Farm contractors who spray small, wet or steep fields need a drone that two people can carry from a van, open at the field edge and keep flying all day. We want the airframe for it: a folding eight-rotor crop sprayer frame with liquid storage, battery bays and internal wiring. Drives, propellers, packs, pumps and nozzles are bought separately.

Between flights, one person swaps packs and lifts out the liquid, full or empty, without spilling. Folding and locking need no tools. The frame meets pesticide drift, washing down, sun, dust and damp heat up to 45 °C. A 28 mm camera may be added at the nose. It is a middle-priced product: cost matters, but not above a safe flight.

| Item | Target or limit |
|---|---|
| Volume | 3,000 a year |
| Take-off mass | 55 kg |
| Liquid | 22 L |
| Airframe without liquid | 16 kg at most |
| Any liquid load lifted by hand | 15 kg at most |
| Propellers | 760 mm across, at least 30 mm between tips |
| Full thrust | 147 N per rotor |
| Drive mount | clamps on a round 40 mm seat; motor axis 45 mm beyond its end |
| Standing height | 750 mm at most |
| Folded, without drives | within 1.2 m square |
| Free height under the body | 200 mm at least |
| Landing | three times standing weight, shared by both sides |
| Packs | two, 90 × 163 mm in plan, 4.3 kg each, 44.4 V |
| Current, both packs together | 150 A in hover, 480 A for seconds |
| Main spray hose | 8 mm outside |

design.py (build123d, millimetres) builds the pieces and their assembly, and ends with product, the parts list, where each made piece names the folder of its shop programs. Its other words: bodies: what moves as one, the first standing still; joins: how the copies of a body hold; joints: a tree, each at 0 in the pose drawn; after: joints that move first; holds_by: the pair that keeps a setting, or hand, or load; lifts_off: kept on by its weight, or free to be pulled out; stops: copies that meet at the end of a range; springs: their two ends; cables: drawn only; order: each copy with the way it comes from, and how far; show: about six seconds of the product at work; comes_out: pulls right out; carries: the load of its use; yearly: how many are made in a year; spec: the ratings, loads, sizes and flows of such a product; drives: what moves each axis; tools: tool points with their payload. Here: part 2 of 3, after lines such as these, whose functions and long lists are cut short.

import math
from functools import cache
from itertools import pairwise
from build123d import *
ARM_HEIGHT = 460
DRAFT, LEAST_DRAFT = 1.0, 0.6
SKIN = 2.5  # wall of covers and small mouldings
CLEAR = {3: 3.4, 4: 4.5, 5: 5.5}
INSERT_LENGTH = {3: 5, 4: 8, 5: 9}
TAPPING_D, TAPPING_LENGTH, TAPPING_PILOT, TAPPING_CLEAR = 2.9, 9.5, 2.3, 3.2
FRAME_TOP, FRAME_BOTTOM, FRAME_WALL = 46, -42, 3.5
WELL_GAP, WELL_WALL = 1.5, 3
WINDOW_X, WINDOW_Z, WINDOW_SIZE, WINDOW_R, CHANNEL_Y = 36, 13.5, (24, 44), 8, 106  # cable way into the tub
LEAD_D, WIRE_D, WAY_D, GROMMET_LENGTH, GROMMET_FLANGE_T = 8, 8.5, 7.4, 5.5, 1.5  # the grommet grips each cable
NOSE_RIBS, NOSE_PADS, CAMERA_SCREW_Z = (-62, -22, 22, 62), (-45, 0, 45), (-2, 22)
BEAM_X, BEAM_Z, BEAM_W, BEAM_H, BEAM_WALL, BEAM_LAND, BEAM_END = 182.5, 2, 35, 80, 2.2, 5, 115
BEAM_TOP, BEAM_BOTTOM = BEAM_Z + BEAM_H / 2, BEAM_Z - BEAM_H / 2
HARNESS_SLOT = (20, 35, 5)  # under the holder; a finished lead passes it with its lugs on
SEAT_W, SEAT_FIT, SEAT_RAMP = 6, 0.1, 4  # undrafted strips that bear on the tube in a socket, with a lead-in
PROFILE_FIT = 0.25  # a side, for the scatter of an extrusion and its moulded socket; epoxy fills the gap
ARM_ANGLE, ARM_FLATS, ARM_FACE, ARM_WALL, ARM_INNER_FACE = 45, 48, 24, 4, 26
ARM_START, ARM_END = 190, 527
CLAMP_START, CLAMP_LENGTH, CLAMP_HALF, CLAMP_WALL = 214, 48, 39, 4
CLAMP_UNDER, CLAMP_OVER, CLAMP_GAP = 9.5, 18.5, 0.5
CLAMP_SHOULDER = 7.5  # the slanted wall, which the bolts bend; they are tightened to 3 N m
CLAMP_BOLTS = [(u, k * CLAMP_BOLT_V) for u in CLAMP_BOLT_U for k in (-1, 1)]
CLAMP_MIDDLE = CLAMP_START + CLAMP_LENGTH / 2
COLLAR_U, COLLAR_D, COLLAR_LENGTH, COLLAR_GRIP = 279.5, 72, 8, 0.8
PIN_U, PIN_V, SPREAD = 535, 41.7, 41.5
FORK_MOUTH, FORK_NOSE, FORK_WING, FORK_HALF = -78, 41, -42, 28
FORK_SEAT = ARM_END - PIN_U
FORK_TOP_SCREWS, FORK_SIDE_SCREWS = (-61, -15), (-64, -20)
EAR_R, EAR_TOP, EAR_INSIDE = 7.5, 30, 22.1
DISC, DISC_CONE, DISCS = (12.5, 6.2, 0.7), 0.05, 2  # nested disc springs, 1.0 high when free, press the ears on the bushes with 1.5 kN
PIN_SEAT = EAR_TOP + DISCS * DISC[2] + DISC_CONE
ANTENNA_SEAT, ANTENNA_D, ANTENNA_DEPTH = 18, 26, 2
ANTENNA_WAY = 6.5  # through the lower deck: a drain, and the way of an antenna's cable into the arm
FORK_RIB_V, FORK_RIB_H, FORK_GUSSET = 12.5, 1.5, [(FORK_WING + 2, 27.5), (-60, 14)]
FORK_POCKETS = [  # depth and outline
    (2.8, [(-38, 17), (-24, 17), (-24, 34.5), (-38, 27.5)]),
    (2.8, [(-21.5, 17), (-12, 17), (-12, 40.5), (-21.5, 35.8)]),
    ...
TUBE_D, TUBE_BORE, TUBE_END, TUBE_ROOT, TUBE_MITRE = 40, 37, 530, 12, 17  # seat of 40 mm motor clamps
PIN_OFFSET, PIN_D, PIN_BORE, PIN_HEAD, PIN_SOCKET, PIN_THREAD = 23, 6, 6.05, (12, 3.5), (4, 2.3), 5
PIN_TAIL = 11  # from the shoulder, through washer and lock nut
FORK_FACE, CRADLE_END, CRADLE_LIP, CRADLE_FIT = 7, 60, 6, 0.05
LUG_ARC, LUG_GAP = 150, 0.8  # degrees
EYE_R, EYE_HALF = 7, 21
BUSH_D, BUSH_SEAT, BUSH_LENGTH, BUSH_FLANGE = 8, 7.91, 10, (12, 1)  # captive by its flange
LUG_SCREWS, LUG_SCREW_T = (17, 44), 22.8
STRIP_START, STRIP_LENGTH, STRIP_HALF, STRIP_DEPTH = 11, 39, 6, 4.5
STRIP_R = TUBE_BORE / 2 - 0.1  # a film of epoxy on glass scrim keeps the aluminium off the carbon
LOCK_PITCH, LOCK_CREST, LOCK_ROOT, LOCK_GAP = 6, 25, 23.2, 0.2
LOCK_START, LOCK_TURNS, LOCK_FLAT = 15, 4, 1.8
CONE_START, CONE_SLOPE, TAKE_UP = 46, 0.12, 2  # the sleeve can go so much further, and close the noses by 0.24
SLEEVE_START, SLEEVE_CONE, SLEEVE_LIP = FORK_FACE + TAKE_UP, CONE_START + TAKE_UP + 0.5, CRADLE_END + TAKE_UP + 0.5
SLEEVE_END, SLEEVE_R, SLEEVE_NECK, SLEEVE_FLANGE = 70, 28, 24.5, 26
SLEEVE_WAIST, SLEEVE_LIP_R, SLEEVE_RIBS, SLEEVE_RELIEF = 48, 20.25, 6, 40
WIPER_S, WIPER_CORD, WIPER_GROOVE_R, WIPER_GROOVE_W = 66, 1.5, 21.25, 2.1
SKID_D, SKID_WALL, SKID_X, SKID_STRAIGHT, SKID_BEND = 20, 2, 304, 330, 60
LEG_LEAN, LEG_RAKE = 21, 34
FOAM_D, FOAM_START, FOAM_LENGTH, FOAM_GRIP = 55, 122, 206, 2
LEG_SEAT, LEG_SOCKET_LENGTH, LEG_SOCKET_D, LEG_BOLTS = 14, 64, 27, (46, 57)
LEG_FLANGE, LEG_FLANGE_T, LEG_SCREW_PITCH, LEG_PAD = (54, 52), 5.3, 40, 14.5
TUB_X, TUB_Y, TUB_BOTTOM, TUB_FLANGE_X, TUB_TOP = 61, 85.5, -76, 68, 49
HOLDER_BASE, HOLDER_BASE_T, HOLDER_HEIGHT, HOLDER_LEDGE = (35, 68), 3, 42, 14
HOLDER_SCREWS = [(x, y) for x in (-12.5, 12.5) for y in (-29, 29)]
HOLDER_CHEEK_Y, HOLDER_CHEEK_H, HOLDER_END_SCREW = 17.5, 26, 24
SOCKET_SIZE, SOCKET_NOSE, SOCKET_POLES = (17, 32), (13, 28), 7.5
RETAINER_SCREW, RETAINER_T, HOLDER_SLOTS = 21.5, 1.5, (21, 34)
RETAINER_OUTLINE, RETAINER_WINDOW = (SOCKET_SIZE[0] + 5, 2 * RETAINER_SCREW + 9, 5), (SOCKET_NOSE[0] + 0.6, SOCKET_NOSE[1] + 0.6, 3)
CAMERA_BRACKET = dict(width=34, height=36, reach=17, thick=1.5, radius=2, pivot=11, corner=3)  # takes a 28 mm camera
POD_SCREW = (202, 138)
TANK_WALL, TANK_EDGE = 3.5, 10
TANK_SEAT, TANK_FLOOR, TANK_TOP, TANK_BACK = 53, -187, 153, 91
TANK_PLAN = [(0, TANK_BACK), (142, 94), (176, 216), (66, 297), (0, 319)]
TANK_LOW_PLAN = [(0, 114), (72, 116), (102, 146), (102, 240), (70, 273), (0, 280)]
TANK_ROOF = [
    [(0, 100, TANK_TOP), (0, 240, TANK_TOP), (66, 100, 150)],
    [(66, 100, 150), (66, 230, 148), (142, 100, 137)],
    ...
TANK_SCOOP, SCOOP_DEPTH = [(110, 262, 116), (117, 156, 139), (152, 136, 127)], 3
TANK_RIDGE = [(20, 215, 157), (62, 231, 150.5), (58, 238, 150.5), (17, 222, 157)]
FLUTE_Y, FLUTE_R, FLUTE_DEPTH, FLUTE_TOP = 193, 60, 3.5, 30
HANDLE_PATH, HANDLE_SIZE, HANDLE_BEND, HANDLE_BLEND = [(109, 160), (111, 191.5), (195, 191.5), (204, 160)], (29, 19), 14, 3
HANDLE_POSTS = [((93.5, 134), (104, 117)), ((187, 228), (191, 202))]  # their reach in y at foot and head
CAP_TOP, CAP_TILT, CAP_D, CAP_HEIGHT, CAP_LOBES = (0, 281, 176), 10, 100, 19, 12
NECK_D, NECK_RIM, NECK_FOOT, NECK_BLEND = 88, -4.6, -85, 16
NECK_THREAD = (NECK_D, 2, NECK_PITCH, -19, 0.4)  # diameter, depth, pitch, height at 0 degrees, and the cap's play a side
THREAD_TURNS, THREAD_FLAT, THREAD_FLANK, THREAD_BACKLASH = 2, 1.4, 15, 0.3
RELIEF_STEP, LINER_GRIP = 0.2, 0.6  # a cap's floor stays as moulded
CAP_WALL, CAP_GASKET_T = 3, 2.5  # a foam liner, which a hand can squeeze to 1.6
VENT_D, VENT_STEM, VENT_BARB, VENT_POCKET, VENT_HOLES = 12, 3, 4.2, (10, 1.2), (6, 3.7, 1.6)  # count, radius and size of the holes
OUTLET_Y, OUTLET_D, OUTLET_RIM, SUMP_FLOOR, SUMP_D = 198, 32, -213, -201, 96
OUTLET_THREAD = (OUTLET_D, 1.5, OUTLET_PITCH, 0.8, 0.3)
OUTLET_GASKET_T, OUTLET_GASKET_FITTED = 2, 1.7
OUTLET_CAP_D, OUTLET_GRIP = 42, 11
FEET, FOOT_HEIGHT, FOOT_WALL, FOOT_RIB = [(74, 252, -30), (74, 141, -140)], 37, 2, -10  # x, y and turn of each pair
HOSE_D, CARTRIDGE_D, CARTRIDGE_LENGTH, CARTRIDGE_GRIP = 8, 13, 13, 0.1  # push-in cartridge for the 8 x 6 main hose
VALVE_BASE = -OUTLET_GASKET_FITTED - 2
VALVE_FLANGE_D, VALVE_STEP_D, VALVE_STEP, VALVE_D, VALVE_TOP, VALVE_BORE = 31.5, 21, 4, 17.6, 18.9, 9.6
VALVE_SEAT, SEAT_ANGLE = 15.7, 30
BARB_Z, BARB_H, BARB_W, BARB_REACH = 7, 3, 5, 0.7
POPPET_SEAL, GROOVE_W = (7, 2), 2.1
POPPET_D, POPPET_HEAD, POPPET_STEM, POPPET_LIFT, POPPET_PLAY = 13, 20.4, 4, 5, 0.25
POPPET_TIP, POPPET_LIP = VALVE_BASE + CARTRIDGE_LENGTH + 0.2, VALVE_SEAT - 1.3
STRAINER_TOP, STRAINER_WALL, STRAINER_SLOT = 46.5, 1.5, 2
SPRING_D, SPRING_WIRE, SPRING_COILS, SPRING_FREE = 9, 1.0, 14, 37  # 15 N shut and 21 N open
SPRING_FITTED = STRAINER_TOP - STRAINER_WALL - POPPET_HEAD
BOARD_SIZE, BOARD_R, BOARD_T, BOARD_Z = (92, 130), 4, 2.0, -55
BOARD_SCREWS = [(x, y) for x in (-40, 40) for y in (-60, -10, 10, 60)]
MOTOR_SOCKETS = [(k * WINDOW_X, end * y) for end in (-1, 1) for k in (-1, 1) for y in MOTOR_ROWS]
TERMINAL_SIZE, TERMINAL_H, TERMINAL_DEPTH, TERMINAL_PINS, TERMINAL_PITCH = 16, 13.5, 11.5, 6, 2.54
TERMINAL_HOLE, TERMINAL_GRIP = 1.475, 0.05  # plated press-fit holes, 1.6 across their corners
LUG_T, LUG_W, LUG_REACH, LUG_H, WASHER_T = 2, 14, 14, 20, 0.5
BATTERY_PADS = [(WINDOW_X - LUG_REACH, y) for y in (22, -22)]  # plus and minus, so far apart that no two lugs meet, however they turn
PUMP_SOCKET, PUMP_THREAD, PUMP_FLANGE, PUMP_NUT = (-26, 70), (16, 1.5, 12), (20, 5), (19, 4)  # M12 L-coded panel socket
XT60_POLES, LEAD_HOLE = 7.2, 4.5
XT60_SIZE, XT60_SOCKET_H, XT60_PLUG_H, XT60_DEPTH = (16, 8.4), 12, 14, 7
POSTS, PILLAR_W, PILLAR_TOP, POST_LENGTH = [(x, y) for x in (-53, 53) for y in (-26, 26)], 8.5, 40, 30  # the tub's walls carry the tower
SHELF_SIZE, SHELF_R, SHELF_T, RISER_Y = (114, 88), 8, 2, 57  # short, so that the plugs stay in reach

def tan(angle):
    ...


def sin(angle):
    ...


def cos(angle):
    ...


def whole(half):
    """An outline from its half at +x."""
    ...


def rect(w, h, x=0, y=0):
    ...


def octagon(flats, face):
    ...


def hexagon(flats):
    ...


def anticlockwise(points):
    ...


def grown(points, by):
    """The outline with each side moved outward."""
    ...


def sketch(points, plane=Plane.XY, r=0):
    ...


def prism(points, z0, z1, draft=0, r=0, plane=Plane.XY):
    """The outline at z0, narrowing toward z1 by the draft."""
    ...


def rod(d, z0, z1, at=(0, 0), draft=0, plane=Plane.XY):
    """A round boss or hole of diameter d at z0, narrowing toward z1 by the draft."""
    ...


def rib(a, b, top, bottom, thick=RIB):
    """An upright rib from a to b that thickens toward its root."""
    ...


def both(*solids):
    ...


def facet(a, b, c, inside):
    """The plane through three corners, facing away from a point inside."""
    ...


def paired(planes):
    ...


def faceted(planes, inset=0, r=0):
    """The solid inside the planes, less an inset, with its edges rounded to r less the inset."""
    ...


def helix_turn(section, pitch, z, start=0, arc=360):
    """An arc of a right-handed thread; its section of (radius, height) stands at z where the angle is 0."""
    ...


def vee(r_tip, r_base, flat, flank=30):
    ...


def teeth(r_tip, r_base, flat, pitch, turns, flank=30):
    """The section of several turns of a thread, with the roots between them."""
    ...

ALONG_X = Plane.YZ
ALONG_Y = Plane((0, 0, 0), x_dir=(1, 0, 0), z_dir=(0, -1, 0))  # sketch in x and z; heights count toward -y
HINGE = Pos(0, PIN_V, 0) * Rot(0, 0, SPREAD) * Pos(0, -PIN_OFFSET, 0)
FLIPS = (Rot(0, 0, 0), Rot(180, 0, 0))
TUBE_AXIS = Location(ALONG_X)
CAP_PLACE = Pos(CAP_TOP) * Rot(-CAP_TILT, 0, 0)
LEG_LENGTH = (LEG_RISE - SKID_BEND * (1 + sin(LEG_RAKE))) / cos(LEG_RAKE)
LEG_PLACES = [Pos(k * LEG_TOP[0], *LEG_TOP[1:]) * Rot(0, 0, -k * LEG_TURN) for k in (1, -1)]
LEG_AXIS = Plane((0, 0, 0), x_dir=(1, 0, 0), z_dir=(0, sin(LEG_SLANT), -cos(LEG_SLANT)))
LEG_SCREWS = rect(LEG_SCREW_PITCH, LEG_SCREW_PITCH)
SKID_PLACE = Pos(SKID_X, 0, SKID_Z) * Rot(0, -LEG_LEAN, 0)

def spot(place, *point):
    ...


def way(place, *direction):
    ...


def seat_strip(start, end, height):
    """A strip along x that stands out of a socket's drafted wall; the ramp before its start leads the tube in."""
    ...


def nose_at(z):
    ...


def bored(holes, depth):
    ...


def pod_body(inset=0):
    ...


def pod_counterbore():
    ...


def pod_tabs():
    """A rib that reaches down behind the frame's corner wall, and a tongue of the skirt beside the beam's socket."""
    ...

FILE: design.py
@cache
def make_right_root_cover():
    with BuildPart() as cover:
        add(pod_body())
        add(pod_body(SKIN), mode=Mode.SUBTRACT)
        add(rod(10.5, FRAME_TOP, 80, POD_SCREW, -DRAFT) & pod_body(1))
        add(pod_tabs())
        add([pod_counterbore(), rod(TAPPING_CLEAR, FRAME_TOP, 60, POD_SCREW)], mode=Mode.SUBTRACT)
    return cover.part


def make_left_root_cover():
    with BuildPart() as cover:
        add(make_right_root_cover())
        mirror(about=Plane.YZ, mode=Mode.REPLACE)
    return cover.part


def holder_pocket():
    return prism(grown(rect(*SOCKET_SIZE), 0.1), HOLDER_LEDGE, HOLDER_HEIGHT + 1, -LEAST_DRAFT)


def holder_slots(reach=14):
    return [prism(rect(24, 6, 0, z), 7, reach, -DRAFT, 2, ALONG_X) for z in HOLDER_SLOTS]


def holder_underside():
    cores = [rod(3.8, 0, HOLDER_END_SCREW - 2.3, (0, k * RETAINER_SCREW), LEAST_DRAFT) for k in (-1, 1)]
    return [prism(grown(rect(*SOCKET_SIZE), -0.8), -BEAM_LAND, HOLDER_LEDGE, DRAFT, 3), *cores]


def holder_end_screws():
    """Planes that face outward, from which a screw's tip reaches the socket's end and keeps it from rattling."""
    return [Plane((0, k * (SOCKET_SIZE[1] / 2 + TAPPING_LENGTH), HOLDER_END_SCREW), z_dir=(0, k, 0)) for k in (-1, 1)]


@cache
def make_socket_holder(drilled=True):
    w, length, r = HARNESS_SLOT
    cheek = whole([(HOLDER_BASE[0] / 2 - 0.5, 1), (HOLDER_BASE[0] / 2 - 0.6, HOLDER_BASE_T), (SOCKET_SIZE[0] / 2, HOLDER_CHEEK_H)])
    with BuildPart() as holder:
        add(prism(rect(*HOLDER_BASE), 0, HOLDER_BASE_T, DRAFT, 4))
        add(prism(rect(w - 0.4, length - 0.4), 0, -BEAM_LAND, DRAFT, r - 0.2))  # a lip that keeps the wires off the slot's edge
        add(prism(grown(rect(*SOCKET_SIZE), SKIN + 0.3), HOLDER_HEIGHT, 1, -LEAST_DRAFT, 2))
        for k in (-1, 1):  # bosses and cheeks
            add(prism(rect(6, 7.2, 0, k * RETAINER_SCREW), HOLDER_HEIGHT, 1, -LEAST_DRAFT, 1))
            add(prism(rect(40, SKIN, 0, k * HOLDER_CHEEK_Y), HOLDER_CHEEK_H, 1, -LEAST_DRAFT) & prism(cheek, -40, 40, plane=ALONG_Y))
        add([holder_pocket(), *holder_underside(), *both(*holder_slots())], mode=Mode.SUBTRACT)
        pilots = [rod(TAPPING_PILOT + 0.1, HOLDER_HEIGHT, HOLDER_END_SCREW + 2.3, (0, k * RETAINER_SCREW), LEAST_DRAFT) for k in (-1, 1)]
        add(pilots, mode=Mode.SUBTRACT)
        add([rod(CLEAR[3], 0, HOLDER_BASE_T, at) for at in HOLDER_SCREWS], mode=Mode.SUBTRACT)
        if drilled:
            add([rod(TAPPING_PILOT, 1, -TAPPING_LENGTH - 1, plane=plane) for plane in holder_end_screws()], mode=Mode.SUBTRACT)
    return holder.part


def make_socket_retainer():
    with BuildPart() as plate:
        with BuildSketch():
            RectangleRounded(*RETAINER_OUTLINE)
            RectangleRounded(*RETAINER_WINDOW, mode=Mode.SUBTRACT)
            with GridLocations(0, 2 * RETAINER_SCREW, 1, 2):
                Circle(TAPPING_CLEAR / 2, mode=Mode.SUBTRACT)
        extrude(amount=RETAINER_T)
    return plate.part


def make_battery_socket():  # QS8 anti-spark socket with 8 mm contacts
    height = HOLDER_HEIGHT - HOLDER_LEDGE
    with BuildPart() as socket:
        add(prism(rect(*SOCKET_SIZE), 0, height, r=2))
        add(prism(rect(*SOCKET_NOSE), height, height + 4, r=3))
        add([rod(8, height + 4, height - 12, (0, k * SOCKET_POLES)) for k in (-1, 1)], mode=Mode.SUBTRACT)
    return socket.part


def make_camera_plate():
    w, h, reach, t, r, pivot, corner = CAMERA_BRACKET.values()
    with BuildPart() as plate:
        with BuildSketch(Plane.XZ):
            with Locations((0, reach)):
                RectangleRounded(w, 2 * reach, r + t)
                RectangleRounded(w - 2 * t, 2 * (reach - t), r, mode=Mode.SUBTRACT)
            with Locations((0, 2 * reach)):
                Rectangle(2 * w, 2 * reach, mode=Mode.SUBTRACT)
        extrude(amount=h / 2, both=True)
        fillet(plate.edges().filter_by(Axis.X).group_by(Axis.Z)[-1], corner)
        pitch = CAMERA_SCREW_Z[1] - CAMERA_SCREW_Z[0]
        add([rod(TAPPING_CLEAR, 0, t, (0, k * pitch / 2)) for k in (-1, 1)], mode=Mode.SUBTRACT)
        add(rod(CLEAR[3], -w, w, (0, pivot), plane=ALONG_X), mode=Mode.SUBTRACT)
    return plate.part


# ---------------------------------------------------------------- arms and hinges


def arm_sections():
    return octagon(ARM_FLATS, ARM_FACE), octagon(ARM_FLATS - 2 * ARM_WALL, ARM_INNER_FACE)


def fork_screws():
    """Place along the fork, and the side that each screw enters from."""
    return [*((a, (0, 0, k)) for a in FORK_TOP_SCREWS for k in (1, -1)), *((a, (0, k, 0)) for a in FORK_SIDE_SCREWS for k in (1, -1))]


def arm_holes():
    places = [(PIN_U + a, side) for a, side in fork_screws()] + [(CLAMP_MIDDLE, (0, 0, 1))]
    return [(tuple(Vector(u - ARM_START, 0, 0) + Vector(side) * ARM_FLATS / 2), tuple(-Vector(side)), 4, True) for u, side in places]


def make_inner_arm():
    outside, inside = arm_sections()
    with BuildPart() as arm:
        extrude(sketch(outside, ALONG_X) - sketch(inside, ALONG_X), ARM_END - ARM_START, dir=(1, 0, 0))
        add(bored(arm_holes(), ARM_WALL + 1), mode=Mode.SUBTRACT)
    return arm.part


def clamp_section():
    a, b = ARM_FLATS / 2, ARM_FACE / 2
    slope = a + b + CLAMP_SHOULDER / cos(45)
    half = [(b, a), (a + 0.3, b - 0.3), (a + 0.3, CLAMP_UNDER), (CLAMP_HALF, CLAMP_UNDER), (CLAMP_HALF, CLAMP_OVER),
            (slope - CLAMP_OVER, CLAMP_OVER), (slope - a - CLAMP_WALL, a + CLAMP_WALL)]
    return whole(half)


def clamp_holes():
    bolts = [((u - CLAMP_MIDDLE, v, CLAMP_OVER), (0, 0, -1), CLEAR[5], False) for u, v in CLAMP_BOLTS]
    return [*bolts, ((0, 0, ARM_FLATS / 2 + CLAMP_WALL), (0, 0, -1), CLEAR[4], False)]


def make_root_clamp():  # one above the arm and one below it
    with BuildPart() as clamp:
        extrude(sketch(clamp_section(), ALONG_X), CLAMP_LENGTH / 2, both=True)
        add(bored(clamp_holes(), CLAMP_OVER), mode=Mode.SUBTRACT)
    return clamp.part


def collar_outside():
    r = COLLAR_D / 2
    section = [(0, 0), (r, 0), (r, 3), (r - 2, 4.5), (r - 5, 4.5), (r - 6.5, COLLAR_LENGTH), (0, COLLAR_LENGTH)]
    return Solid.revolve(sketch(section, Plane.XZ), 360, Axis.Z)


def make_arm_collar():
    with BuildPart() as collar:
        add(collar_outside())
        extrude(sketch(grown(octagon(ARM_FLATS, ARM_FACE), -COLLAR_GRIP / 2)), COLLAR_LENGTH, mode=Mode.SUBTRACT)
    return collar.part


def cone_at(s):
    return LOCK_ROOT - 0.15 - (s - CONE_START) * CONE_SLOPE


def lock_stub(start, arc):
    """An arc of the threaded stub along x: the fork's cradle and the hinge lug each have their share of it."""
    turns = teeth(LOCK_CREST, LOCK_ROOT, LOCK_FLAT, LOCK_PITCH, LOCK_TURNS)
    section = [(LOCK_ROOT, -20), *turns, (LOCK_ROOT, 40), (TUBE_D / 2 - 2, 40), (TUBE_D / 2 - 2, -20)]
    thread = helix_turn(section, LOCK_PITCH, LOCK_START, start, arc) & prism(rect(60, 60), FORK_FACE - 2, CONE_START)
    cone = [(TUBE_D / 2 - 1, CONE_START), (cone_at(CONE_START), CONE_START), (cone_at(CRADLE_END), CRADLE_END), (TUBE_D / 2 - 1, CRADLE_END)]
    return TUBE_AXIS * (thread + Rot(0, 0, start) * Solid.revolve(sketch(cone, Plane.XZ), arc, Axis.Z))


def in_fork(s, t):
    return spot(HINGE, s, t, 0)[:2]


def clevis_core(reach=60):
    """The room for the lug's eye between the fork's decks; its core draws along y."""
    lean = reach * tan(DRAFT)
    plan = [(13.5 + lean, 18 + reach), (13.5, 10), (FORK_WING - 4, 10), (FORK_WING - 4 - lean, 18 + reach)]
    low, high = (EAR_INSIDE + (v - PIN_V) * tan(LEAST_DRAFT) for v in (0, 20 + reach))
    return prism(plan, -30, 30) & prism([(0, -low), (20 + reach, -high), (20 + reach, high), (0, low)], -80, 40, plane=ALONG_X)


def cradle_core(reach=60, end=CRADLE_END + 2):
    """The bed of the tube, open toward the pin."""
    r, lip = TUBE_D / 2 + CRADLE_FIT, EYE_HALF + 0.4
    side = [(0, r), (CRADLE_LIP, r + 0.2), (CRADLE_LIP, lip), (reach, lip + reach * tan(DRAFT))]
    return rod(2 * r, -5, end, plane=ALONG_X) + prism([*side, *((t, -z) for t, z in reversed(side))], -5, end, plane=ALONG_X)


def fork_socket_core(mouth=FORK_MOUTH - 1):
    seat = prism(grown(octagon(ARM_FLATS, ARM_FACE), PROFILE_FIT + SEAT_FIT), FORK_SEAT, mouth, -LEAST_DRAFT, plane=ALONG_X)
    faces = (ARM_FLATS / 2, (ARM_FLATS + ARM_FACE) / 2 * cos(45))
    seat -= [Rot(45 * k, 0, 0) * seat_strip(FORK_SIDE_SCREWS[0] - 4, FORK_SEAT + 1, faces[k % 2] + PROFILE_FIT) for k in range(8)]
    nose = [(-10, 24), in_fork(FORK_FACE - 4, -3), in_fork(FORK_FACE - 4, -33)]
    throat = prism(whole([(12, -23.7), (21.5, -14.2), (21.5, 14.2), (12, 23.7)]), FORK_SEAT, FORK_NOSE, LEAST_DRAFT, plane=ALONG_X)
    return seat + (throat & prism([*nose, *((a, -v) for a, v in reversed(nose))], -30, 30))


def fork_socket(half, a0, a1, draft=0):
    face = half * ARM_FACE / ARM_FLATS
    section = whole([(face, -half), (half - 0.25, -face - 0.25), (half, 0), (half - 0.25, face + 0.25), (face, half)])
    return prism(section, a0, a1, draft, plane=ALONG_X)


@cache
def make_fork(drilled=True):
    half = [(FORK_WING, FORK_HALF + 0.5), (-3, PIN_V + EAR_R - 1), in_fork(FORK_FACE, PIN_OFFSET), (FORK_NOSE, 6)]
    plan = [*half, *((a, -v) for a, v in reversed(half))]
    with BuildPart() as fork:
        add([prism(plan, 0, k * FORK_HALF, DRAFT) for k in (1, -1)])
        add([rod(2 * EAR_R, 0, k * EAR_TOP, (0, v), DRAFT) for k in (1, -1) for v in (PIN_V, -PIN_V)])
        for core in (clevis_core(), HINGE * cradle_core()):
            add([flip * core for flip in FLIPS], mode=Mode.SUBTRACT)
        add(fork_socket(FORK_HALF, FORK_MOUTH + 2, FORK_SEAT + 1))
        # Bead round the mouth of the socket
        bead = prism(rect(4, 70, FORK_MOUTH + 2, 0), 0, FORK_HALF + 3, LEAST_DRAFT) & fork_socket(FORK_HALF + 2, FORK_MOUTH, FORK_SEAT)
        # Ribs along the socket, with gussets out to the wings
        ribs = [rib((FORK_MOUTH + 3, k * FORK_RIB_V), (FORK_SEAT, k * FORK_RIB_V), FORK_HALF + FORK_RIB_H, FORK_HALF - 2) for k in (1, -1)]
        gusset = rib(*FORK_GUSSET, FORK_HALF - 0.5, ARM_FACE / 2) - clevis_core()
        ribs += [gusset, gusset.mirror(Plane.XZ)]
        ribs += [rib((FORK_SEAT, -FORK_RIB_V), (FORK_SEAT, FORK_RIB_V), FORK_HALF + FORK_RIB_H, FORK_HALF - 2)]
        add([flip * solid for flip in FLIPS for solid in (bead, *ribs)])
        add(fork_socket_core(), mode=Mode.SUBTRACT)
        # Ribbed decks, with a seat for an antenna holder
        for k in (1, -1):
            add([prism([(a, side * v) for a, v in pocket], k * FORK_HALF, k * (FORK_HALF - depth), 2) for depth, pocket in FORK_POCKETS
                 for side in (1, -1)], mode=Mode.SUBTRACT)
            add(rod(ANTENNA_D, k * FORK_HALF, k * (FORK_HALF - ANTENNA_DEPTH), (ANTENNA_SEAT, 0), 2), mode=Mode.SUBTRACT)
            add(rod(16, k * (FORK_HALF - ANTENNA_DEPTH), k * FORK_HALF, (ANTENNA_SEAT, 0), 2))
            add(rod(11, k * FORK_HALF, k * (FORK_HALF - ANTENNA_DEPTH), (ANTENNA_SEAT, 0), 2), mode=Mode.SUBTRACT)
        add(rod(ANTENNA_WAY, -FORK_HALF, -TUBE_D / 2, (ANTENNA_SEAT, 0), DRAFT), mode=Mode.SUBTRACT)
        if drilled:
            add(bored(fork_holes(), 5), mode=Mode.SUBTRACT)
            add([rod(PIN_BORE, -EAR_TOP, EAR_TOP, (0, v)) for v in (PIN_V, -PIN_V)], mode=Mode.SUBTRACT)
        else:
            add([rod(PIN_BORE - 0.5, k * EAR_TOP, 0, (0, v), LEAST_DRAFT) for k in (1, -1) for v in (PIN_V, -PIN_V)], mode=Mode.SUBTRACT)
        # Threaded cradles
        cradle = lock_stub(LUG_ARC / 2 + LUG_GAP, 360 - LUG_ARC - 2 * LUG_GAP) - cradle_core()
        add([flip * HINGE * cradle for flip in FLIPS])
    return fork.part


def fork_holes():
    return [(tuple(Vector(a, 0, 0) + Vector(side) * FORK_HALF), tuple(-Vector(side)), CLEAR[4], False) for a, side in fork_screws()]


def lug_screw_planes():
    return [Plane((s, LUG_SCREW_T, 0), z_dir=(0, 1, 0)) for s in LUG_SCREWS]


def lug_countersinks():
    return [Solid.revolve(sketch([(0, -5), (1.7, -5), (1.7, -1.66), (3.36, 0), (3.45, 4), (0, 4)], Plane.XZ), 360, Axis.Z).moved(Location(plane))
            for plane in lug_screw_planes()]


@cache
def make_hinge_lug():
    edge, start = CRADLE_LIP + 0.4, FORK_FACE + 0.3
    with BuildPart() as lug:
        add(lock_stub(-LUG_ARC / 2, LUG_ARC) & prism([(start - 0.3, 0), (80, 0), (80, 40), (start + 0.3, 40)], -30, 30))
        # Eye and web
        add(rod(2 * EYE_R, -EYE_HALF, EYE_HALF, (0, PIN_OFFSET)))
        add(prism([(1.5, PIN_OFFSET - 5), (2.5, edge), (start + 0.3, edge), (start, PIN_OFFSET), (0, PIN_OFFSET)], -EYE_HALF, EYE_HALF))
        add([rod(TUBE_D + 0.1, 5.5, 70, plane=ALONG_X), rod(TUBE_BORE - 3, -10, 6, plane=ALONG_X)], mode=Mode.SUBTRACT)
        add([rod(BUSH_SEAT, 0, k * EYE_HALF, (0, PIN_OFFSET)) for k in (1, -1)], mode=Mode.SUBTRACT)
        add(lug_countersinks(), mode=Mode.SUBTRACT)
    return lug.part


def make_backing_strip():  # lies in the tube and takes the lug's screws
    with BuildPart() as strip:
        add(rod(2 * STRIP_R, STRIP_START, STRIP_START + STRIP_LENGTH, plane=ALONG_X))
        add(prism(rect(200, 10, 0, STRIP_R - STRIP_DEPTH + 5), -STRIP_HALF, STRIP_HALF), mode=Mode.INTERSECT)
        add([rod(3, 0, -12, plane=plane) for plane in lug_screw_planes()], mode=Mode.SUBTRACT)
    return strip.part


def make_motor_tube():
    with BuildPart() as tube:
        with BuildSketch(ALONG_X):
            Circle(TUBE_D / 2)
            Circle(TUBE_BORE / 2, mode=Mode.SUBTRACT)
        extrude(amount=TUBE_END)
        split(bisect_by=Plane((TUBE_ROOT, 0, 0), z_dir=(cos(TUBE_MITRE), sin(TUBE_MITRE), 0)))
        add([rod(CLEAR[3], 0, -8, plane=plane) for plane in lug_screw_planes()], mode=Mode.SUBTRACT)
    return tube.part


def sleeve_bore(stock=0):
    """The sleeve's inside from its mouth on; with stock, as it is moulded."""
    minor, lip = LOCK_ROOT + LOCK_GAP, SLEEVE_LIP_R
    cone = [(cone_at(SLEEVE_CONE) + 0.02, SLEEVE_CONE), (cone_at(SLEEVE_LIP) + 0.02, SLEEVE_LIP), (lip, SLEEVE_LIP)]
    if stock:
        return [(minor - 0.05, SLEEVE_START), (cone[0][0] - 0.1, SLEEVE_CONE), (cone[1][0] - stock, SLEEVE_LIP - stock),
                (lip - stock, SLEEVE_LIP - stock), (lip - stock - 0.15, SLEEVE_END)]
    relief = LOCK_CREST + LOCK_GAP + 0.1
    groove = rect(2, WIPER_GROOVE_W, 0, WIPER_S)
    wiper = [(lip, groove[0][1]), (WIPER_GROOVE_R, groove[0][1]), (WIPER_GROOVE_R, groove[2][1]), (lip, groove[2][1])]
    return [(minor + 1, SLEEVE_START), (minor, SLEEVE_START + 1), (minor, SLEEVE_RELIEF), (relief, SLEEVE_RELIEF), (relief, SLEEVE_CONE), *cone,
            *wiper, (lip, SLEEVE_END)]


SLEEVE_GROOVE_FLAT = LOCK_FLAT + LOCK_GAP

@cache
def make_lock_sleeve(turned=True):
    outside = [(SLEEVE_FLANGE - 0.6, SLEEVE_END), (SLEEVE_FLANGE, SLEEVE_END - 1), (SLEEVE_FLANGE, SLEEVE_END - 4), (SLEEVE_NECK, SLEEVE_END - 5.5),
               (SLEEVE_NECK + 2, SLEEVE_END - 14), (SLEEVE_R, SLEEVE_WAIST), (SLEEVE_R - 0.75, SLEEVE_START)]
    with BuildPart() as sleeve:
        revolve(sketch([*sleeve_bore(0 if turned else 0.3), *outside], Plane.XZ), Axis.Z)
        # Broad ribs, with fine ones between them
        broad = prism(rect(2.6, 7, SLEEVE_R - 0.3, 0), SLEEVE_WAIST, SLEEVE_START, LEAST_DRAFT)
        fine = prism(rect(2.2, 2, SLEEVE_R - 0.6, 0), SLEEVE_WAIST, SLEEVE_START + 3, LEAST_DRAFT)
        step = 360 / SLEEVE_RIBS
        add([Rot(0, 0, k * step) * broad for k in range(SLEEVE_RIBS)])
        add([Rot(0, 0, (k + 0.5) * step + 8 * j) * fine for k in range(SLEEVE_RIBS) for j in range(-2, 3)])
        if turned:  # the thread is cut after moulding
            section = vee(LOCK_CREST + LOCK_GAP, LOCK_ROOT, SLEEVE_GROOVE_FLAT)
            for s in range(LOCK_PITCH // 2, SLEEVE_RELIEF, LOCK_PITCH):
                turn = helix_turn(section, LOCK_PITCH, s)
                add(turn if s + LOCK_PITCH + 3 < CONE_START else turn.split(Plane.XY.offset(CONE_START - 1), Keep.BOTTOM), mode=Mode.SUBTRACT)
    return sleeve.part


def pin_profile(thread=PIN_THREAD):
    shank, (head, height) = PIN_SEAT + EAR_TOP - 1.5, PIN_HEAD
    return [(0, height), (head / 2 - 1.5, height), (head / 2, height - 1.5), (head / 2, 0), (PIN_D / 2, 0), (PIN_D / 2, 0.5 - shank),
            (thread / 2, -shank), (thread / 2, 0.5 - shank - PIN_TAIL), (thread / 2 - 0.5, -shank - PIN_TAIL), (0, -shank - PIN_TAIL)]


def make_hinge_pin():
    with BuildPart() as pin:
        revolve(sketch(pin_profile(), Plane.XZ), Axis.Z)
        extrude(sketch(hexagon(PIN_SOCKET[0]), Plane.XY.offset(PIN_HEAD[1])), -PIN_SOCKET[1], mode=Mode.SUBTRACT)
    return pin.part


def make_hinge_bush():
    with BuildPart() as bush:
        add([rod(BUSH_FLANGE[0], 0, BUSH_FLANGE[1]), rod(BUSH_D, 0, BUSH_FLANGE[1] - BUSH_LENGTH)])
        chamfer(bush.edges().group_by(Axis.Z)[0], 0.3)
        Hole(PIN_BORE / 2)
    return bush.part


# ---------------------------------------------------------------- landing gear


def skid_path():
    """Corners and bend middles of the skid's centre line, for its half at +y."""
    bend = lambda a: Vector(0, SKID_STRAIGHT + SKID_BEND * sin(a), SKID_BEND * (1 - cos(a)))
    turn = 90 + LEG_RAKE
    return bend(0), bend(turn / 2), bend(turn), bend(turn) + Vector(0, -sin(LEG_RAKE), cos(LEG_RAKE)) * (LEG_LENGTH - LEG_SEAT)


def skid_bolt_planes():
    place = SKID_PLACE.inverse() * LEG_PLACES[0]
    middles, across = [Vector(spot(place, *(LEG_AXIS.z_dir * s))) for s in LEG_BOLTS], Vector(way(place, 1, 0, 0))
    return [Plane((p.X, k * p.Y, p.Z), z_dir=(across.X, k * across.Y, across.Z)) for p in middles for k in (1, -1)]


def make_skid():
    half = skid_path()
    other = [Vector(0, -p.Y, p.Z) for p in half]
    with BuildPart() as skid:
        with BuildLine() as path:
            Line(other[3], other[2])
            ThreePointArc(*other[2::-1])
            Line(other[0], half[0])
            ThreePointArc(*half[:3])
            Line(half[2], half[3])
        with BuildSketch(Plane(other[3], z_dir=other[2] - other[3])):
            Circle(SKID_D / 2)
            Circle(SKID_D / 2 - SKID_WALL, mode=Mode.SUBTRACT)
        sweep(path=path.line)
        add([rod(CLEAR[4], -SKID_D, SKID_D, plane=plane) for plane in skid_bolt_planes()], mode=Mode.SUBTRACT)
    return skid.part


def make_foam_sleeve():
    with BuildPart() as foam:
        with BuildSketch():
            Circle(FOAM_D / 2)
            Circle((SKID_D - FOAM_GRIP) / 2, mode=Mode.SUBTRACT)
        extrude(amount=FOAM_LENGTH)
    return foam.part


def leg_bore(end=LEG_SOCKET_LENGTH + 1):
    strip = Rot(0, 90, 0) * seat_strip(SEAT_RAMP + 1 - LEG_SOCKET_LENGTH, 1 - LEG_SEAT, SKID_D / 2 + SEAT_FIT)
    bore = rod(SKID_D + 4 * SEAT_FIT, LEG_SEAT, end, draft=-LEAST_DRAFT) - [Rot(0, 0, a) * strip for a in range(0, 360, 90)]
    return Location(LEG_AXIS) * (bore + rod(SKID_D - 1.2, LEG_SEAT, -12, draft=DRAFT))


def leg_relief():
    """Cores out the lump where barrel, flange and gusset meet."""
    return prism(rect(7, 2.6, 0, -LEG_SOCKET_D / 2 - 1), 0, LEG_SEAT + 2, DRAFT, 1, LEG_AXIS)


@cache
def make_leg_socket(drilled=True):
    long, wide = (size / 2 for size in LEG_FLANGE)
    thick = LEG_FLANGE_T + wide * tan(LEAST_DRAFT)
    r, end = LEG_SOCKET_D / 2, LEG_SOCKET_LENGTH
    with BuildPart() as socket:
        add(prism(whole([(0, -long - 1), (wide - 4, -long), (wide, 4 - long), (wide, long - 4), (wide - 4, long), (0, long + 1)]), 0, -thick))
        add(prism(whole([(0, -thick), (wide, -LEG_FLANGE_T), (wide, 1), (0, 1)]), -40, 40, plane=ALONG_Y), mode=Mode.INTERSECT)
        barrel = Solid.revolve(sketch([(0, -15), (r, -15), (r, end - 0.15), (r - 3.5, end), (0, end)], Plane.XZ), 360, Axis.Z)
        add(barrel.moved(Location(LEG_AXIS)).split(Plane.XY, Keep.BOTTOM))
        # Gussets on all four sides of the leg, and pads for the cross bolts
        blade = prism(rect(3, 50, 0, 12), 0, wide, LEAST_DRAFT, plane=ALONG_X)
        blade &= prism([(r - 3, -5), (wide - 1, -5), (wide - 1, 8), (r - 1, 30), (r - 3, 30)], -5, 5, plane=ALONG_Y)
        add(both((Location(LEG_AXIS) * blade).split(Plane.XY.offset(-1), Keep.BOTTOM)))
        add(prism([(-long, -2), (long, -2), (40, -30), (16, -38)], -1.5, 1.5, plane=ALONG_X))
        for s in LEG_BOLTS:
            add([rod(10, 0, k * LEG_PAD, tuple(LEG_AXIS.z_dir * s)[1:], 2, ALONG_X) for k in (1, -1)])
        add([leg_bore(), leg_relief()], mode=Mode.SUBTRACT)
        add([rod(CLEAR[4], -20, 20, tuple(LEG_AXIS.z_dir * s)[1:], plane=ALONG_X) for s in LEG_BOLTS], mode=Mode.SUBTRACT)
        if drilled:
            add([rod(CLEAR[5], 0, -thick - 1, at) for at in LEG_SCREWS], mode=Mode.SUBTRACT)
    return socket.part


# ---------------------------------------------------------------- tanks


def tank_underside(z):
    """An underside of the tank's half at +x; it rises from the mould's parting by the draft."""
    return Plane((0, 0, z), z_dir=(sin(DRAFT), 0, -cos(DRAFT)))


def tank_sides(half):
    return paired([facet((*a, 0), (*b, 0), (*a, 1), (0, OUTLET_Y, 0)) for a, b in pairwise(half)])


def tank_roof():
    return [facet(*three, (0, OUTLET_Y, 80)) for three in TANK_ROOF]


def tank_handle(inset):
    w, h = HANDLE_SIZE[0] / 2 - inset, HANDLE_SIZE[1] / 2 - inset
    path = Wire.make_polygon([(0, y, z) for y, z in HANDLE_PATH], close=False)
    path = path.fillet_2d(HANDLE_BEND, path.vertices().group_by(Axis.Z)[-1])
    start = Plane((0, *HANDLE_PATH[0]), x_dir=(1, 0, 0), z_dir=Vector(0, *HANDLE_PATH[1]) - Vector(0, *HANDLE_PATH[0]))
    section = Face(Wire.make_polygon(whole([(0, -h), (w, 0.6 - h), (w, h - 0.6), (0, h)])))
    section = section.fillet_2d(7 - inset, [v for v in section.vertices() if abs(v.X) > 1])
    return Solid.sweep(start * section, path)


def handle_post(foot, head, inset):
    low, high, inside = TANK_TOP - 8, HANDLE_PATH[1][1] - 5, (0, sum(head) / 2, TANK_TOP)
    ends = [facet((0, foot[k], low), (30, foot[k] + 0.8 - 1.6 * k, low), (0, head[k], high), inside) for k in (0, 1)]
    side = facet((30, 0, low), (30, 300, low), (10, 0, high), inside)
    return faceted([*paired([*ends, side]), Plane.XY.offset(high + 4), Plane((0, 0, low - 8), z_dir=(0, 0, -1))], inset, 5)


def banks(corners, rise):
    """Planes through the edges of a path that face to its right and, by the rise, upward."""
    return [Plane(a, z_dir=(b - a).cross(Vector(0, 0, 1)).normalized() + (b - a).cross(Vector(0, 0, 1)).cross(b - a).normalized() * rise)
            for a, b in pairwise(map(Vector, corners))]


def tank_scoop(inset):
    """The sunk panel on each side of the shoulder."""
    field = faceted([*banks(TANK_SCOOP, -0.85), Plane.XY.offset(200), Plane((0, 0, 104), z_dir=(0, 0, -1))], -inset)
    return field - faceted(tank_roof()[1:4], inset + SCOOP_DEPTH)


def tank_flute(inset):
    """The hollow that stiffens each side of the lower part; it runs out in a slope under the shoulder."""
    side = TANK_LOW_PLAN[2][0]
    flute = rod(2 * (FLUTE_R + inset), SUMP_FLOOR, TANK_SEAT - 5, (side + FLUTE_R - FLUTE_DEPTH, FLUTE_Y))
    return flute.split(Plane((side, 0, FLUTE_TOP), z_dir=(-1, 0, 1)).offset(inset), Keep.BOTTOM)


def tank_ridge(inset):
    """One arm of the V that runs from the handle round the filler."""
    return faceted([facet(*TANK_RIDGE[:3], (0, OUTLET_Y, 0)), *banks([*TANK_RIDGE, TANK_RIDGE[0]], 0.85),
                    Plane((0, 0, TANK_TOP - 18), z_dir=(0, 0, -1))], inset)


def tank_skin(inset=0, past=0):
    """The tank's outside or, with the wall as inset, the room for the liquid; the necks run on by past."""
    slope = (TANK_FLOOR + 2 - SUMP_FLOOR) / ((SUMP_D - OUTLET_D) / 2)
    funnel = lambda r: (r, SUMP_FLOOR + slope * (r - OUTLET_D / 2) + inset * math.hypot(1, slope))
    sump = [funnel(0), funnel(SUMP_D / 2 + 5), (0, funnel(SUMP_D / 2 + 5)[1])]
    blended = [
        (faceted([*tank_sides(TANK_LOW_PLAN), *paired([tank_underside(TANK_FLOOR)]), Plane.XY.offset(TANK_SEAT + 30)], inset, TANK_EDGE), WELL_GAP),
        (CAP_PLACE * rod(NECK_D - 2 * inset, NECK_FOOT, NECK_RIM + past), NECK_BLEND),
        *((handle_post(foot, head, inset), HANDLE_BLEND) for foot, head in HANDLE_POSTS),
    ]
    with BuildPart() as skin:
        add(faceted([*tank_sides(TANK_PLAN), *paired([*tank_roof(), tank_underside(TANK_SEAT)])], inset, TANK_EDGE))
        for solid, blend in blended:
            add(solid)
            fillet(skin.edges(Select.NEW), blend + inset)
        add(both(tank_scoop(inset), tank_flute(inset)), mode=Mode.SUBTRACT)
        add([tank_handle(inset), *both(tank_ridge(inset)), Pos(0, OUTLET_Y) * Solid.revolve(sketch(sump, Plane.XZ), 360, Axis.Z)])
        add(rod(OUTLET_D - 2 * inset, TANK_FLOOR, OUTLET_RIM - past, (0, OUTLET_Y)))
        fillet(skin.edges(Select.NEW), 1 + inset)
    return skin.part


def tank_threads():
    """On neck and outlet, two full turns; each side of them runs out in ramps at the mould's parting."""
    sides = []
    for place, (d, depth, pitch, z, _) in ((CAP_PLACE, NECK_THREAD), (Pos(0, OUTLET_Y, OUTLET_RIM), OUTLET_THREAD)):
        r, turns = d / 2, teeth(d / 2 + depth, d / 2 + 0.1, THREAD_FLAT, pitch, THREAD_TURNS, THREAD_FLANK)
        section = [(r - 0.5, turns[0][1]), *turns, (r - 0.5, turns[-1][1])]
        ramps = prism(whole([(0, 0.2 - r), (d, 0.2 - r + d * tan(2)), (d, r - 0.2 - d * tan(2)), (0, r - 0.2)]), -30, 30)
        sides += [place * (helix_turn(section, pitch, z, start, 176) & ramps) for start in (92, 272)]
    return sides


def cap_bore(thread, floor, mouth):
    """Radius and height of a cap's inside as it is turned: a relief that holds the gasket, the thread's crests, and a lead-in."""
    d, depth, pitch, _, play = thread
    minor, relief, out = d / 2 + play, d / 2 + depth + play + 0.1, math.copysign(1, mouth - floor)
    foot, head = floor + out * RELIEF_STEP, floor + out * pitch
    return [(relief, foot), (relief, head), (minor, head), (minor, mouth - out * depth), (minor + depth, mouth)]


def cap_groove_z(thread, floor, mouth):
    """The height of a cap's groove at 0 degrees: the gasket pushes its flank against the tank's thread."""
    *_, z, play = thread
    return z - math.copysign(THREAD_BACKLASH / 2 + play * tan(THREAD_FLANK) - 0.02, mouth - floor)


def cap_hollow(thread, floor, mouth, turned):
    """What is taken out of a cap: its core as moulded, then the bore and the turns of its thread, which are cut after moulding."""
    d, depth, pitch, _, play = thread
    core = rod(d + 2 * play - 0.2, mouth, floor, draft=LEAST_DRAFT)
    if not turned:
        return [core]
    bore = cap_bore(thread, floor, mouth)
    section = vee(d / 2 + depth + play, d / 2, THREAD_FLAT + THREAD_BACKLASH, THREAD_FLANK)
    z, reach = cap_groove_z(thread, floor, mouth), rod(2 * d, (bore[0][1] + bore[1][1]) / 2, 2 * mouth - floor)
    turns = [helix_turn(section, pitch, z + k * pitch) & reach for k in range(-1, THREAD_TURNS + 1)]
    return [core, Solid.revolve(sketch([(0, bore[0][1]), *bore, (0, mouth)], Plane.XZ), 360, Axis.Z), *(turn for turn in turns if turn)]


def foot_places():
    return [Pos(0, 0, TANK_FLOOR) * Rot(0, -k * DRAFT, 0) * Pos(k * x, y, 0) * Rot(0, 0, k * turn) for x, y, turn in FEET for k in (1, -1)]


@cache
def make_tank():
    with BuildPart() as tank:
        add(tank_skin())
        add(tank_skin(TANK_WALL, past=1), mode=Mode.SUBTRACT)
        add(tank_threads())
    return tank.part


FILLER_BORE, OUTLET_BORE = (NECK_THREAD, -CAP_WALL, -CAP_HEIGHT), (OUTLET_THREAD, VALVE_BASE, OUTLET_GRIP)


def cap_outside():
    """The cap with its twelve grips, before it is hollowed."""
    scallop = lambda a: rod(30, -CAP_HEIGHT, 0.5, (63.5 * cos(a), 63.5 * sin(a)), -DRAFT)
    rim = [(0, -CAP_HEIGHT), (CAP_D / 2, -CAP_HEIGHT), (CAP_D / 2 - 0.3, -2), (CAP_D / 2 - 2.3, 0), (0, 0)]
    with BuildPart() as cap:
        revolve(sketch(rim, Plane.XZ), Axis.Z)
        add([scallop((k + 0.5) * 360 / CAP_LOBES) for k in range(CAP_LOBES)], mode=Mode.SUBTRACT)
        # Three sunk fields round the vent
        with BuildSketch():
            Circle(40)
            Circle(18, mode=Mode.SUBTRACT)
            with PolarLocations(30, 3, start_angle=90):
                Rectangle(40, 15, mode=Mode.SUBTRACT)
            Circle(10)
            Circle(8.5, mode=Mode.SUBTRACT)
        extrude(amount=-0.8, mode=Mode.SUBTRACT)
    return cap.part


@cache
def make_filler_cap(turned=True):
    with BuildPart() as cap:
        add(cap_outside())
        for hollow in cap_hollow(*FILLER_BORE, turned):
            add(hollow, mode=Mode.SUBTRACT)
        # Seat and air holes of the vent
        add([rod(VENT_POCKET[0], 0, -VENT_POCKET[1], draft=5), rod(VENT_STEM, -CAP_WALL, 0)], mode=Mode.SUBTRACT)
        with BuildSketch():
            with PolarLocations(VENT_HOLES[1], VENT_HOLES[0]):
                Circle(VENT_HOLES[2] / 2)
        extrude(amount=-CAP_WALL, mode=Mode.SUBTRACT)
    return cap.part


def ring(outer, inner, thick):
    with BuildPart() as part:
        with BuildSketch():
            Circle(outer / 2)
            Circle(inner / 2, mode=Mode.SUBTRACT)
        extrude(amount=thick)
    return part.part


def liner_d(bore):
    """A cap's gasket is pressed into the relief behind its thread."""
    return 2 * cap_bore(*bore)[0][0] + LINER_GRIP


def make_cap_gasket():
    return ring(liner_d(FILLER_BORE), NECK_D - 12, CAP_GASKET_T)


def make_outlet_gasket():  # it also keeps the valve in the cap when that is off
    return ring(liner_d(OUTLET_BORE), VALVE_STEP_D - 0.5, OUTLET_GASKET_T)


def make_cap_vent():  # an umbrella valve: it lets air in as the pumps draw, and no liquid out
    with BuildPart() as vent:
        add([rod(VENT_D, -CAP_WALL, -CAP_WALL - 0.8, draft=70), rod(VENT_STEM, -CAP_WALL, -VENT_POCKET[1])])
        add(rod(VENT_BARB, -VENT_POCKET[1], 0, draft=35))
    return vent.part


@cache
def make_outlet_cap(turned=True):  # a union nut, which draws the valve's flange onto the gasket
    low = VALVE_BASE - SKIN
    with BuildPart() as cap:
        add(rod(OUTLET_CAP_D - 2, OUTLET_GRIP, low, draft=DRAFT))
        add([Rot(0, 0, a) * prism(rect(2.4, 3, OUTLET_CAP_D / 2 - 1.2, 0), OUTLET_GRIP, low + 2, DRAFT) for a in range(0, 360, 30)])
        for hollow in cap_hollow(*OUTLET_BORE, turned):
            add(hollow, mode=Mode.SUBTRACT)
        add(rod(VALVE_STEP_D + 1, VALVE_BASE, low), mode=Mode.SUBTRACT)
    return cap.part


def seat_at(z):
    return VALVE_BORE / 2 + (z - VALVE_SEAT) * tan(SEAT_ANGLE)


def valve_barbs():
    r, reach = VALVE_D / 2 - 1, VALVE_D / 2 + BARB_REACH
    side = [(r, BARB_Z), (reach, BARB_Z), (reach, BARB_Z + 0.5), (r, BARB_Z + BARB_H + 1)]
    return Solid.revolve(sketch(side, Plane.XZ), 360, Axis.Z) & prism(rect(40, BARB_W - 0.6), 0, VALVE_TOP)


def cartridge_seat(bored=True):
    """From its shoulder to its mouth; it is moulded small, with draft, and then bored straight."""
    r, shoulder = CARTRIDGE_D / 2, VALVE_BASE + CARTRIDGE_LENGTH
    return [(r, shoulder), (r, VALVE_BASE + 0.5), (r + 0.5, VALVE_BASE)] if bored else [(r - 0.4, shoulder), (r - 0.15, VALVE_BASE)]


@cache
def make_valve_body(bored=True):
    flange, seat = -OUTLET_GASKET_FITTED, cartridge_seat(bored)
    outside = [(VALVE_FLANGE_D / 2, VALVE_BASE), (VALVE_FLANGE_D / 2, flange), (VALVE_STEP_D / 2, flange), (VALVE_STEP_D / 2 - 0.1, VALVE_STEP),
               (VALVE_D / 2, VALVE_STEP), (VALVE_D / 2 - 0.25, VALVE_TOP - 0.5), (VALVE_D / 2 - 0.7, VALVE_TOP)]
    inside = [(seat_at(VALVE_TOP), VALVE_TOP), (VALVE_BORE / 2, VALVE_SEAT), (VALVE_BORE / 2 + 0.1, seat[0][1]), *seat]
    with BuildPart() as body:
        revolve(sketch([*outside, *inside], Plane.XZ), Axis.Z)
        add(valve_barbs())
    return body.part


def make_hose_cartridge():  # its collet and O-ring grip and seal the hose, and its collar frees it
    r, bore = (CARTRIDGE_D + CARTRIDGE_GRIP) / 2, HOSE_D / 2 + 0.1
    ridges = [point for z, grip in ((3, 0.25), (9, 0.3)) for point in ((bore, z - 1), (bore - grip, z), (bore, z + 1))]
    section = [(bore + 0.5, -2.3), (bore, -1.8), *ridges, (bore, CARTRIDGE_LENGTH), (r - 0.4, CARTRIDGE_LENGTH), (r, CARTRIDGE_LENGTH - 1), (r, 0),
               (bore + 1, 0), (bore + 1, -1.1), (r, -1.1), (r, -2.3)]
    with BuildPart() as cartridge:
        revolve(sketch(section, Plane.XZ), Axis.Z)
    return cartridge.part


def strainer_room():
    return rod(VALVE_D + 0.2, VALVE_STEP, STRAINER_TOP - STRAINER_WALL, draft=DRAFT)


def strainer_slots(reach=14):
    """A window for the valve's barb, and above the valve the slots that the liquid passes."""
    rows = [(BARB_W, BARB_H + 0.6, BARB_Z - 0.1 + (BARB_H + 0.6) / 2)]
    rows += [(11, STRAINER_SLOT, VALVE_TOP + 1.5 + 4 * k) for k in range(6)]
    return [prism(rect(w, h, 0, z), 4, reach, -LEAST_DRAFT, plane=ALONG_X) for w, h, z in rows]


def make_strainer():  # snaps onto the valve's body, guides the poppet and seats its spring
    with BuildPart() as strainer:
        add(rod(VALVE_D + 0.2 + 2 * STRAINER_WALL, VALVE_STEP, STRAINER_TOP, draft=DRAFT))
        add([strainer_room(), rod(POPPET_STEM + 0.5, VALVE_STEP, STRAINER_TOP), *both(*strainer_slots())], mode=Mode.SUBTRACT)
        add(rod(VALVE_D + 1.2, VALVE_STEP, VALVE_STEP + 1, draft=30), mode=Mode.SUBTRACT)
    return strainer.part


def poppet_groove(r=POPPET_D):
    return rod(2 * r, VALVE_SEAT, VALVE_SEAT + GROOVE_W) - rod(POPPET_SEAL[0] + 0.1, VALVE_SEAT, VALVE_SEAT + GROOVE_W)


def make_poppet():  # the hose's end pushes its four prongs, its cone stops on the seat and its fins on the strainer
    r, shoulder = VALVE_BORE / 2 - POPPET_PLAY, VALVE_SEAT + GROOVE_W
    brim = VALVE_SEAT + (POPPET_D - VALVE_BORE) / 2 / tan(SEAT_ANGLE)
    head = [(0, POPPET_LIP), (r, POPPET_LIP), (r, shoulder), (seat_at(shoulder), shoulder), (POPPET_D / 2, brim), (POPPET_D / 2, POPPET_HEAD),
            (0, POPPET_HEAD)]
    prong = prism(rect(1.7, 2, r - 1, 0), POPPET_LIP, POPPET_TIP, DRAFT)
    fin = prism(rect(SPRING_D - 2 * SPRING_WIRE - 0.6, 1.6), POPPET_HEAD, STRAINER_TOP - STRAINER_WALL - POPPET_LIFT, LEAST_DRAFT)
    with BuildPart() as poppet:
        revolve(sketch(head, Plane.XZ), Axis.Z)
        add([poppet_groove(), rod(3.6, POPPET_LIP, shoulder + 0.5, draft=2)], mode=Mode.SUBTRACT)
        add([*(Rot(0, 0, a) * prong for a in range(0, 360, 90)), fin, Rot(0, 0, 90) * fin])
        add(rod(POPPET_STEM + 0.5, POPPET_HEAD, STRAINER_TOP + 1, draft=LEAST_DRAFT))
    return poppet.part


def make_valve_spring():
    return ring(SPRING_D, SPRING_D - 2 * SPRING_WIRE, SPRING_FITTED)


def foot_body(inset=0):
    inside, low = (0, -6, -10), -FOOT_HEIGHT
    faces = paired([facet((0, 8, 0), (26, 0, 0), (25, -1, low), inside), facet((26, 0, 0), (16, -21, 0), (24, -1, low), inside)])
    faces += [facet((0, 7, 0), (25, -1, low), (-25, -1, low), inside), facet((16, -21, 0), (-16, -21, 0), (0, -6, low), inside)]
    return faceted([*faces, Plane.XY.offset(inset), Plane((0, 0, low + inset / 2), z_dir=(0, 0, -1))], inset)


@cache
def make_tank_foot():  # rim and rib are hot-plate welded to the tank's floor, which stays whole
    with BuildPart() as foot:
        add(foot_body())
        add(foot_body(FOOT_WALL), mode=Mode.SUBTRACT)
        add(rib((-30, FOOT_RIB), (30, FOOT_RIB), 0, -FOOT_HEIGHT, 1.6) & foot_body(FOOT_WALL / 2))
    return foot.part


# ---------------------------------------------------------------- electrics


def terminal_pins():
    row = [(k - (TERMINAL_PINS - 1) / 2) * TERMINAL_PITCH for k in range(TERMINAL_PINS)]
    return [(x, y) for x in row for y in row]


def make_distribution_board():
    with BuildPart() as board:
        with BuildSketch():
            RectangleRounded(*BOARD_SIZE, BOARD_R)
            with Locations(*BOARD_SCREWS):
                Circle(1.6, mode=Mode.SUBTRACT)
            with Locations(*MOTOR_SOCKETS), GridLocations(XT60_POLES, 0, 2, 1):
                Circle(LEAD_HOLE / 2, mode=Mode.SUBTRACT)
            with Locations(*[(k * x, k * y) for x, y in BATTERY_PADS for k in (1, -1)]), Locations(*terminal_pins()):
                Circle(TERMINAL_HOLE / 2, mode=Mode.SUBTRACT)
        extrude(amount=BOARD_T)
    return board.part


def make_shelf():
    with BuildPart() as shelf:
        with BuildSketch():
            RectangleRounded(*SHELF_SIZE, SHELF_R)
            with Locations(*POSTS):
                Circle(CLEAR[3] / 2, mode=Mode.SUBTRACT)
        extrude(amount=SHELF_T)
    return shelf.part


def make_pack_terminal():
    with BuildPart() as terminal:
        extrude(sketch(rect(TERMINAL_SIZE, TERMINAL_SIZE)), TERMINAL_H)
        add(rod(8, TERMINAL_H, TERMINAL_H - TERMINAL_DEPTH), mode=Mode.SUBTRACT)
        add([rod(TERMINAL_HOLE + TERMINAL_GRIP, 0, -BOARD_T - 1.5, at) for at in terminal_pins()])
    return terminal.part


def make_cable_lug():
    barrel = WIRE_D + 0.5
    with BuildPart() as lug:
        with BuildSketch():
            Circle(LUG_W / 2)
            Polygon(*anticlockwise([(0, -LUG_W / 2), (LUG_REACH, -barrel / 2), (LUG_REACH, barrel / 2), (0, LUG_W / 2)]), align=None)
            Circle(8.4 / 2, mode=Mode.SUBTRACT)
        extrude(amount=LUG_T)
        add(rod(barrel, 0, LUG_H, (LUG_REACH, 0)))
    return lug.part


def make_pump_socket():  # its flange seals on the tub's floor, and its lead is potted in
    (d, _, length), (flange, height) = PUMP_THREAD, PUMP_FLANGE
    with BuildPart() as socket:
        add([rod(flange, 0, height), rod(d, 0, -length)])
        add(rod(12, -length, -3) - rod(8.2, -length, -3), mode=Mode.SUBTRACT)
    return socket.part


def make_pump_nut():
    with BuildPart() as nut:
        extrude(sketch(hexagon(PUMP_NUT[0])), PUMP_NUT[1])
        Hole(PUMP_THREAD[0] / 2)
    return nut.part


def xt60_key(less=0):
    """The chamfered end is the minus pole; it lies at -x, over the board's ground pad."""
    w, h = XT60_SIZE[0] / 2 - less, XT60_SIZE[1] / 2 - less
    return [(w, -h), (w, h), (2.5 - w, h), (-w, h - 2.5), (-w, 2.5 - h), (2.5 - w, -h)]


def make_motor_socket():
    with BuildPart() as socket:
        extrude(sketch(xt60_key()), XT60_SOCKET_H)
        extrude(sketch(xt60_key(1), Plane.XY.offset(XT60_SOCKET_H)), -XT60_DEPTH, mode=Mode.SUBTRACT)
    return socket.part


def make_motor_plug():
    with BuildPart() as plug:
        extrude(sketch(xt60_key()), XT60_PLUG_H)
        extrude(sketch(xt60_key(0.98)), -XT60_DEPTH)
    return plug.part


def make_module(size):
    """An avionics unit in its case, with a row of sockets at each end."""
    w, length, h = size
    with BuildPart() as unit:
        extrude(sketch(rect(w, length), r=3), h)
        chamfer(unit.edges().group_by(Axis.Z)[-1], 1)
        with Locations(*[(0, k * length / 2, h / 2) for k in (-1, 1)]):
            Box(w - 8, 3, 6, mode=Mode.SUBTRACT)
    return unit.part


# ---------------------------------------------------------------- standard parts


def make_screw(kind, d, length):
    head, height = {"button": (1.9 * d, 0.55 * d), "cap": (1.5 * d + 1, d), "pan": (5.5, 2.4), "sunk": (2.24 * d, 0)}[kind]
    top = {"button": [(head / 2, 0), (head / 2, 0.15 * height), (0.42 * head, 0.55 * height), (0.22 * head, height)], "sunk": [(head / 2, 0)]}
    top = top.get(kind, [(head / 2, 0), (head / 2, 0.75 * height), (0.4 * head, height)])
    under = -0.62 * d if kind == "sunk" else 0
    with BuildPart() as screw:
        revolve(sketch([(0, -length), (0.38 * d, -length), (d / 2, 0.12 * d - length), (d / 2, under), *top, (0, height)], Plane.XZ), Axis.Z)
        extrude(sketch(hexagon(0.62 * d), Plane.XY.offset(height)), -0.4 * d, mode=Mode.SUBTRACT)
    return screw.part


def make_lock_nut(d):
    flats, body, height = {4: (7, 3.2, 5), 5: (8, 4.7, 6.2)}[d]
    with BuildPart() as nut:
        extrude(sketch(hexagon(flats)), body)
        add(rod(flats - 0.5, body, height, draft=20))
        Hole(d / 2)
    return nut.part


def make_insert(d):
    with BuildPart() as insert:
        add(rod(d + 1, 0, -INSERT_LENGTH[d]))
        Hole(d / 2)
    return insert.part


def make_standoff(length):
    with BuildPart() as post:
        extrude(sketch(hexagon(5.5)), length)
        add(rod(3, 0, -6))
        add(rod(3, length, length - 8), mode=Mode.SUBTRACT)
    return post.part


def make_wave_washer():
    return ring(16, 8.4, WASHER_T)


def make_disc_spring():
    outer, inner, thick = DISC
    with BuildPart() as disc:
        revolve(sketch([(inner / 2, DISC_CONE), (outer / 2, 0), (outer / 2, thick), (inner / 2, thick + DISC_CONE)], Plane.XZ), Axis.Z)
    return disc.part


def make_o_ring(bore, cord):
    with BuildPart() as o_ring:
        Torus((bore + cord) / 2, cord / 2)
    return o_ring.part


# ---------------------------------------------------------------- where the copies stand

BODY, UPSIDE_DOWN = Pos(0, 0, ARM_HEIGHT), Rot(180, 0, 0)
ENDS = [BODY * Rot(0, 0, 180), BODY]  # nose, tail
CORNERS = [BODY * Rot(0, 0, ARM_ANGLE + 90 * k) for k in range(4)]
FORKS = [corner * Pos(PIN_U, 0, 0) for corner in CORNERS]
HINGES = [fork * flip * HINGE for fork in FORKS for flip in FLIPS]
PINS = [fork * Pos(0, v, 0) for fork in FORKS for v in (PIN_V, -PIN_V)]
LEGS = [ENDS[(skid + k) % 2] * leg for skid in range(2) for k, leg in enumerate(LEG_PLACES)]
SKIDS = [end * SKID_PLACE for end in ENDS]
HOLDERS = [end * Pos(BEAM_X, 0, BEAM_TOP) for end in ENDS]
CAPS = [end * CAP_PLACE for end in ENDS]
OUTLETS = [end * Pos(0, OUTLET_Y, OUTLET_RIM) for end in ENDS]
FOOT_PLACES = [end * foot for end in ENDS for foot in foot_places()]
OUTWARD = Rot(-90, 0, 0)  # turns z to +y
CAMERA = ENDS[0] * Pos(0, nose_at(sum(CAMERA_SCREW_Z) / 2), sum(CAMERA_SCREW_Z) / 2) * Rot(-LEAST_DRAFT, 0, 0) * OUTWARD
WINDOWS = [end * Pos(k * WINDOW_X, TUB_Y - SKIN - 0.7, WINDOW_Z) * OUTWARD for end in ENDS for k in (1, -1)]  # at each end, the pack's first
LEAD_END = TUBE_END - 28
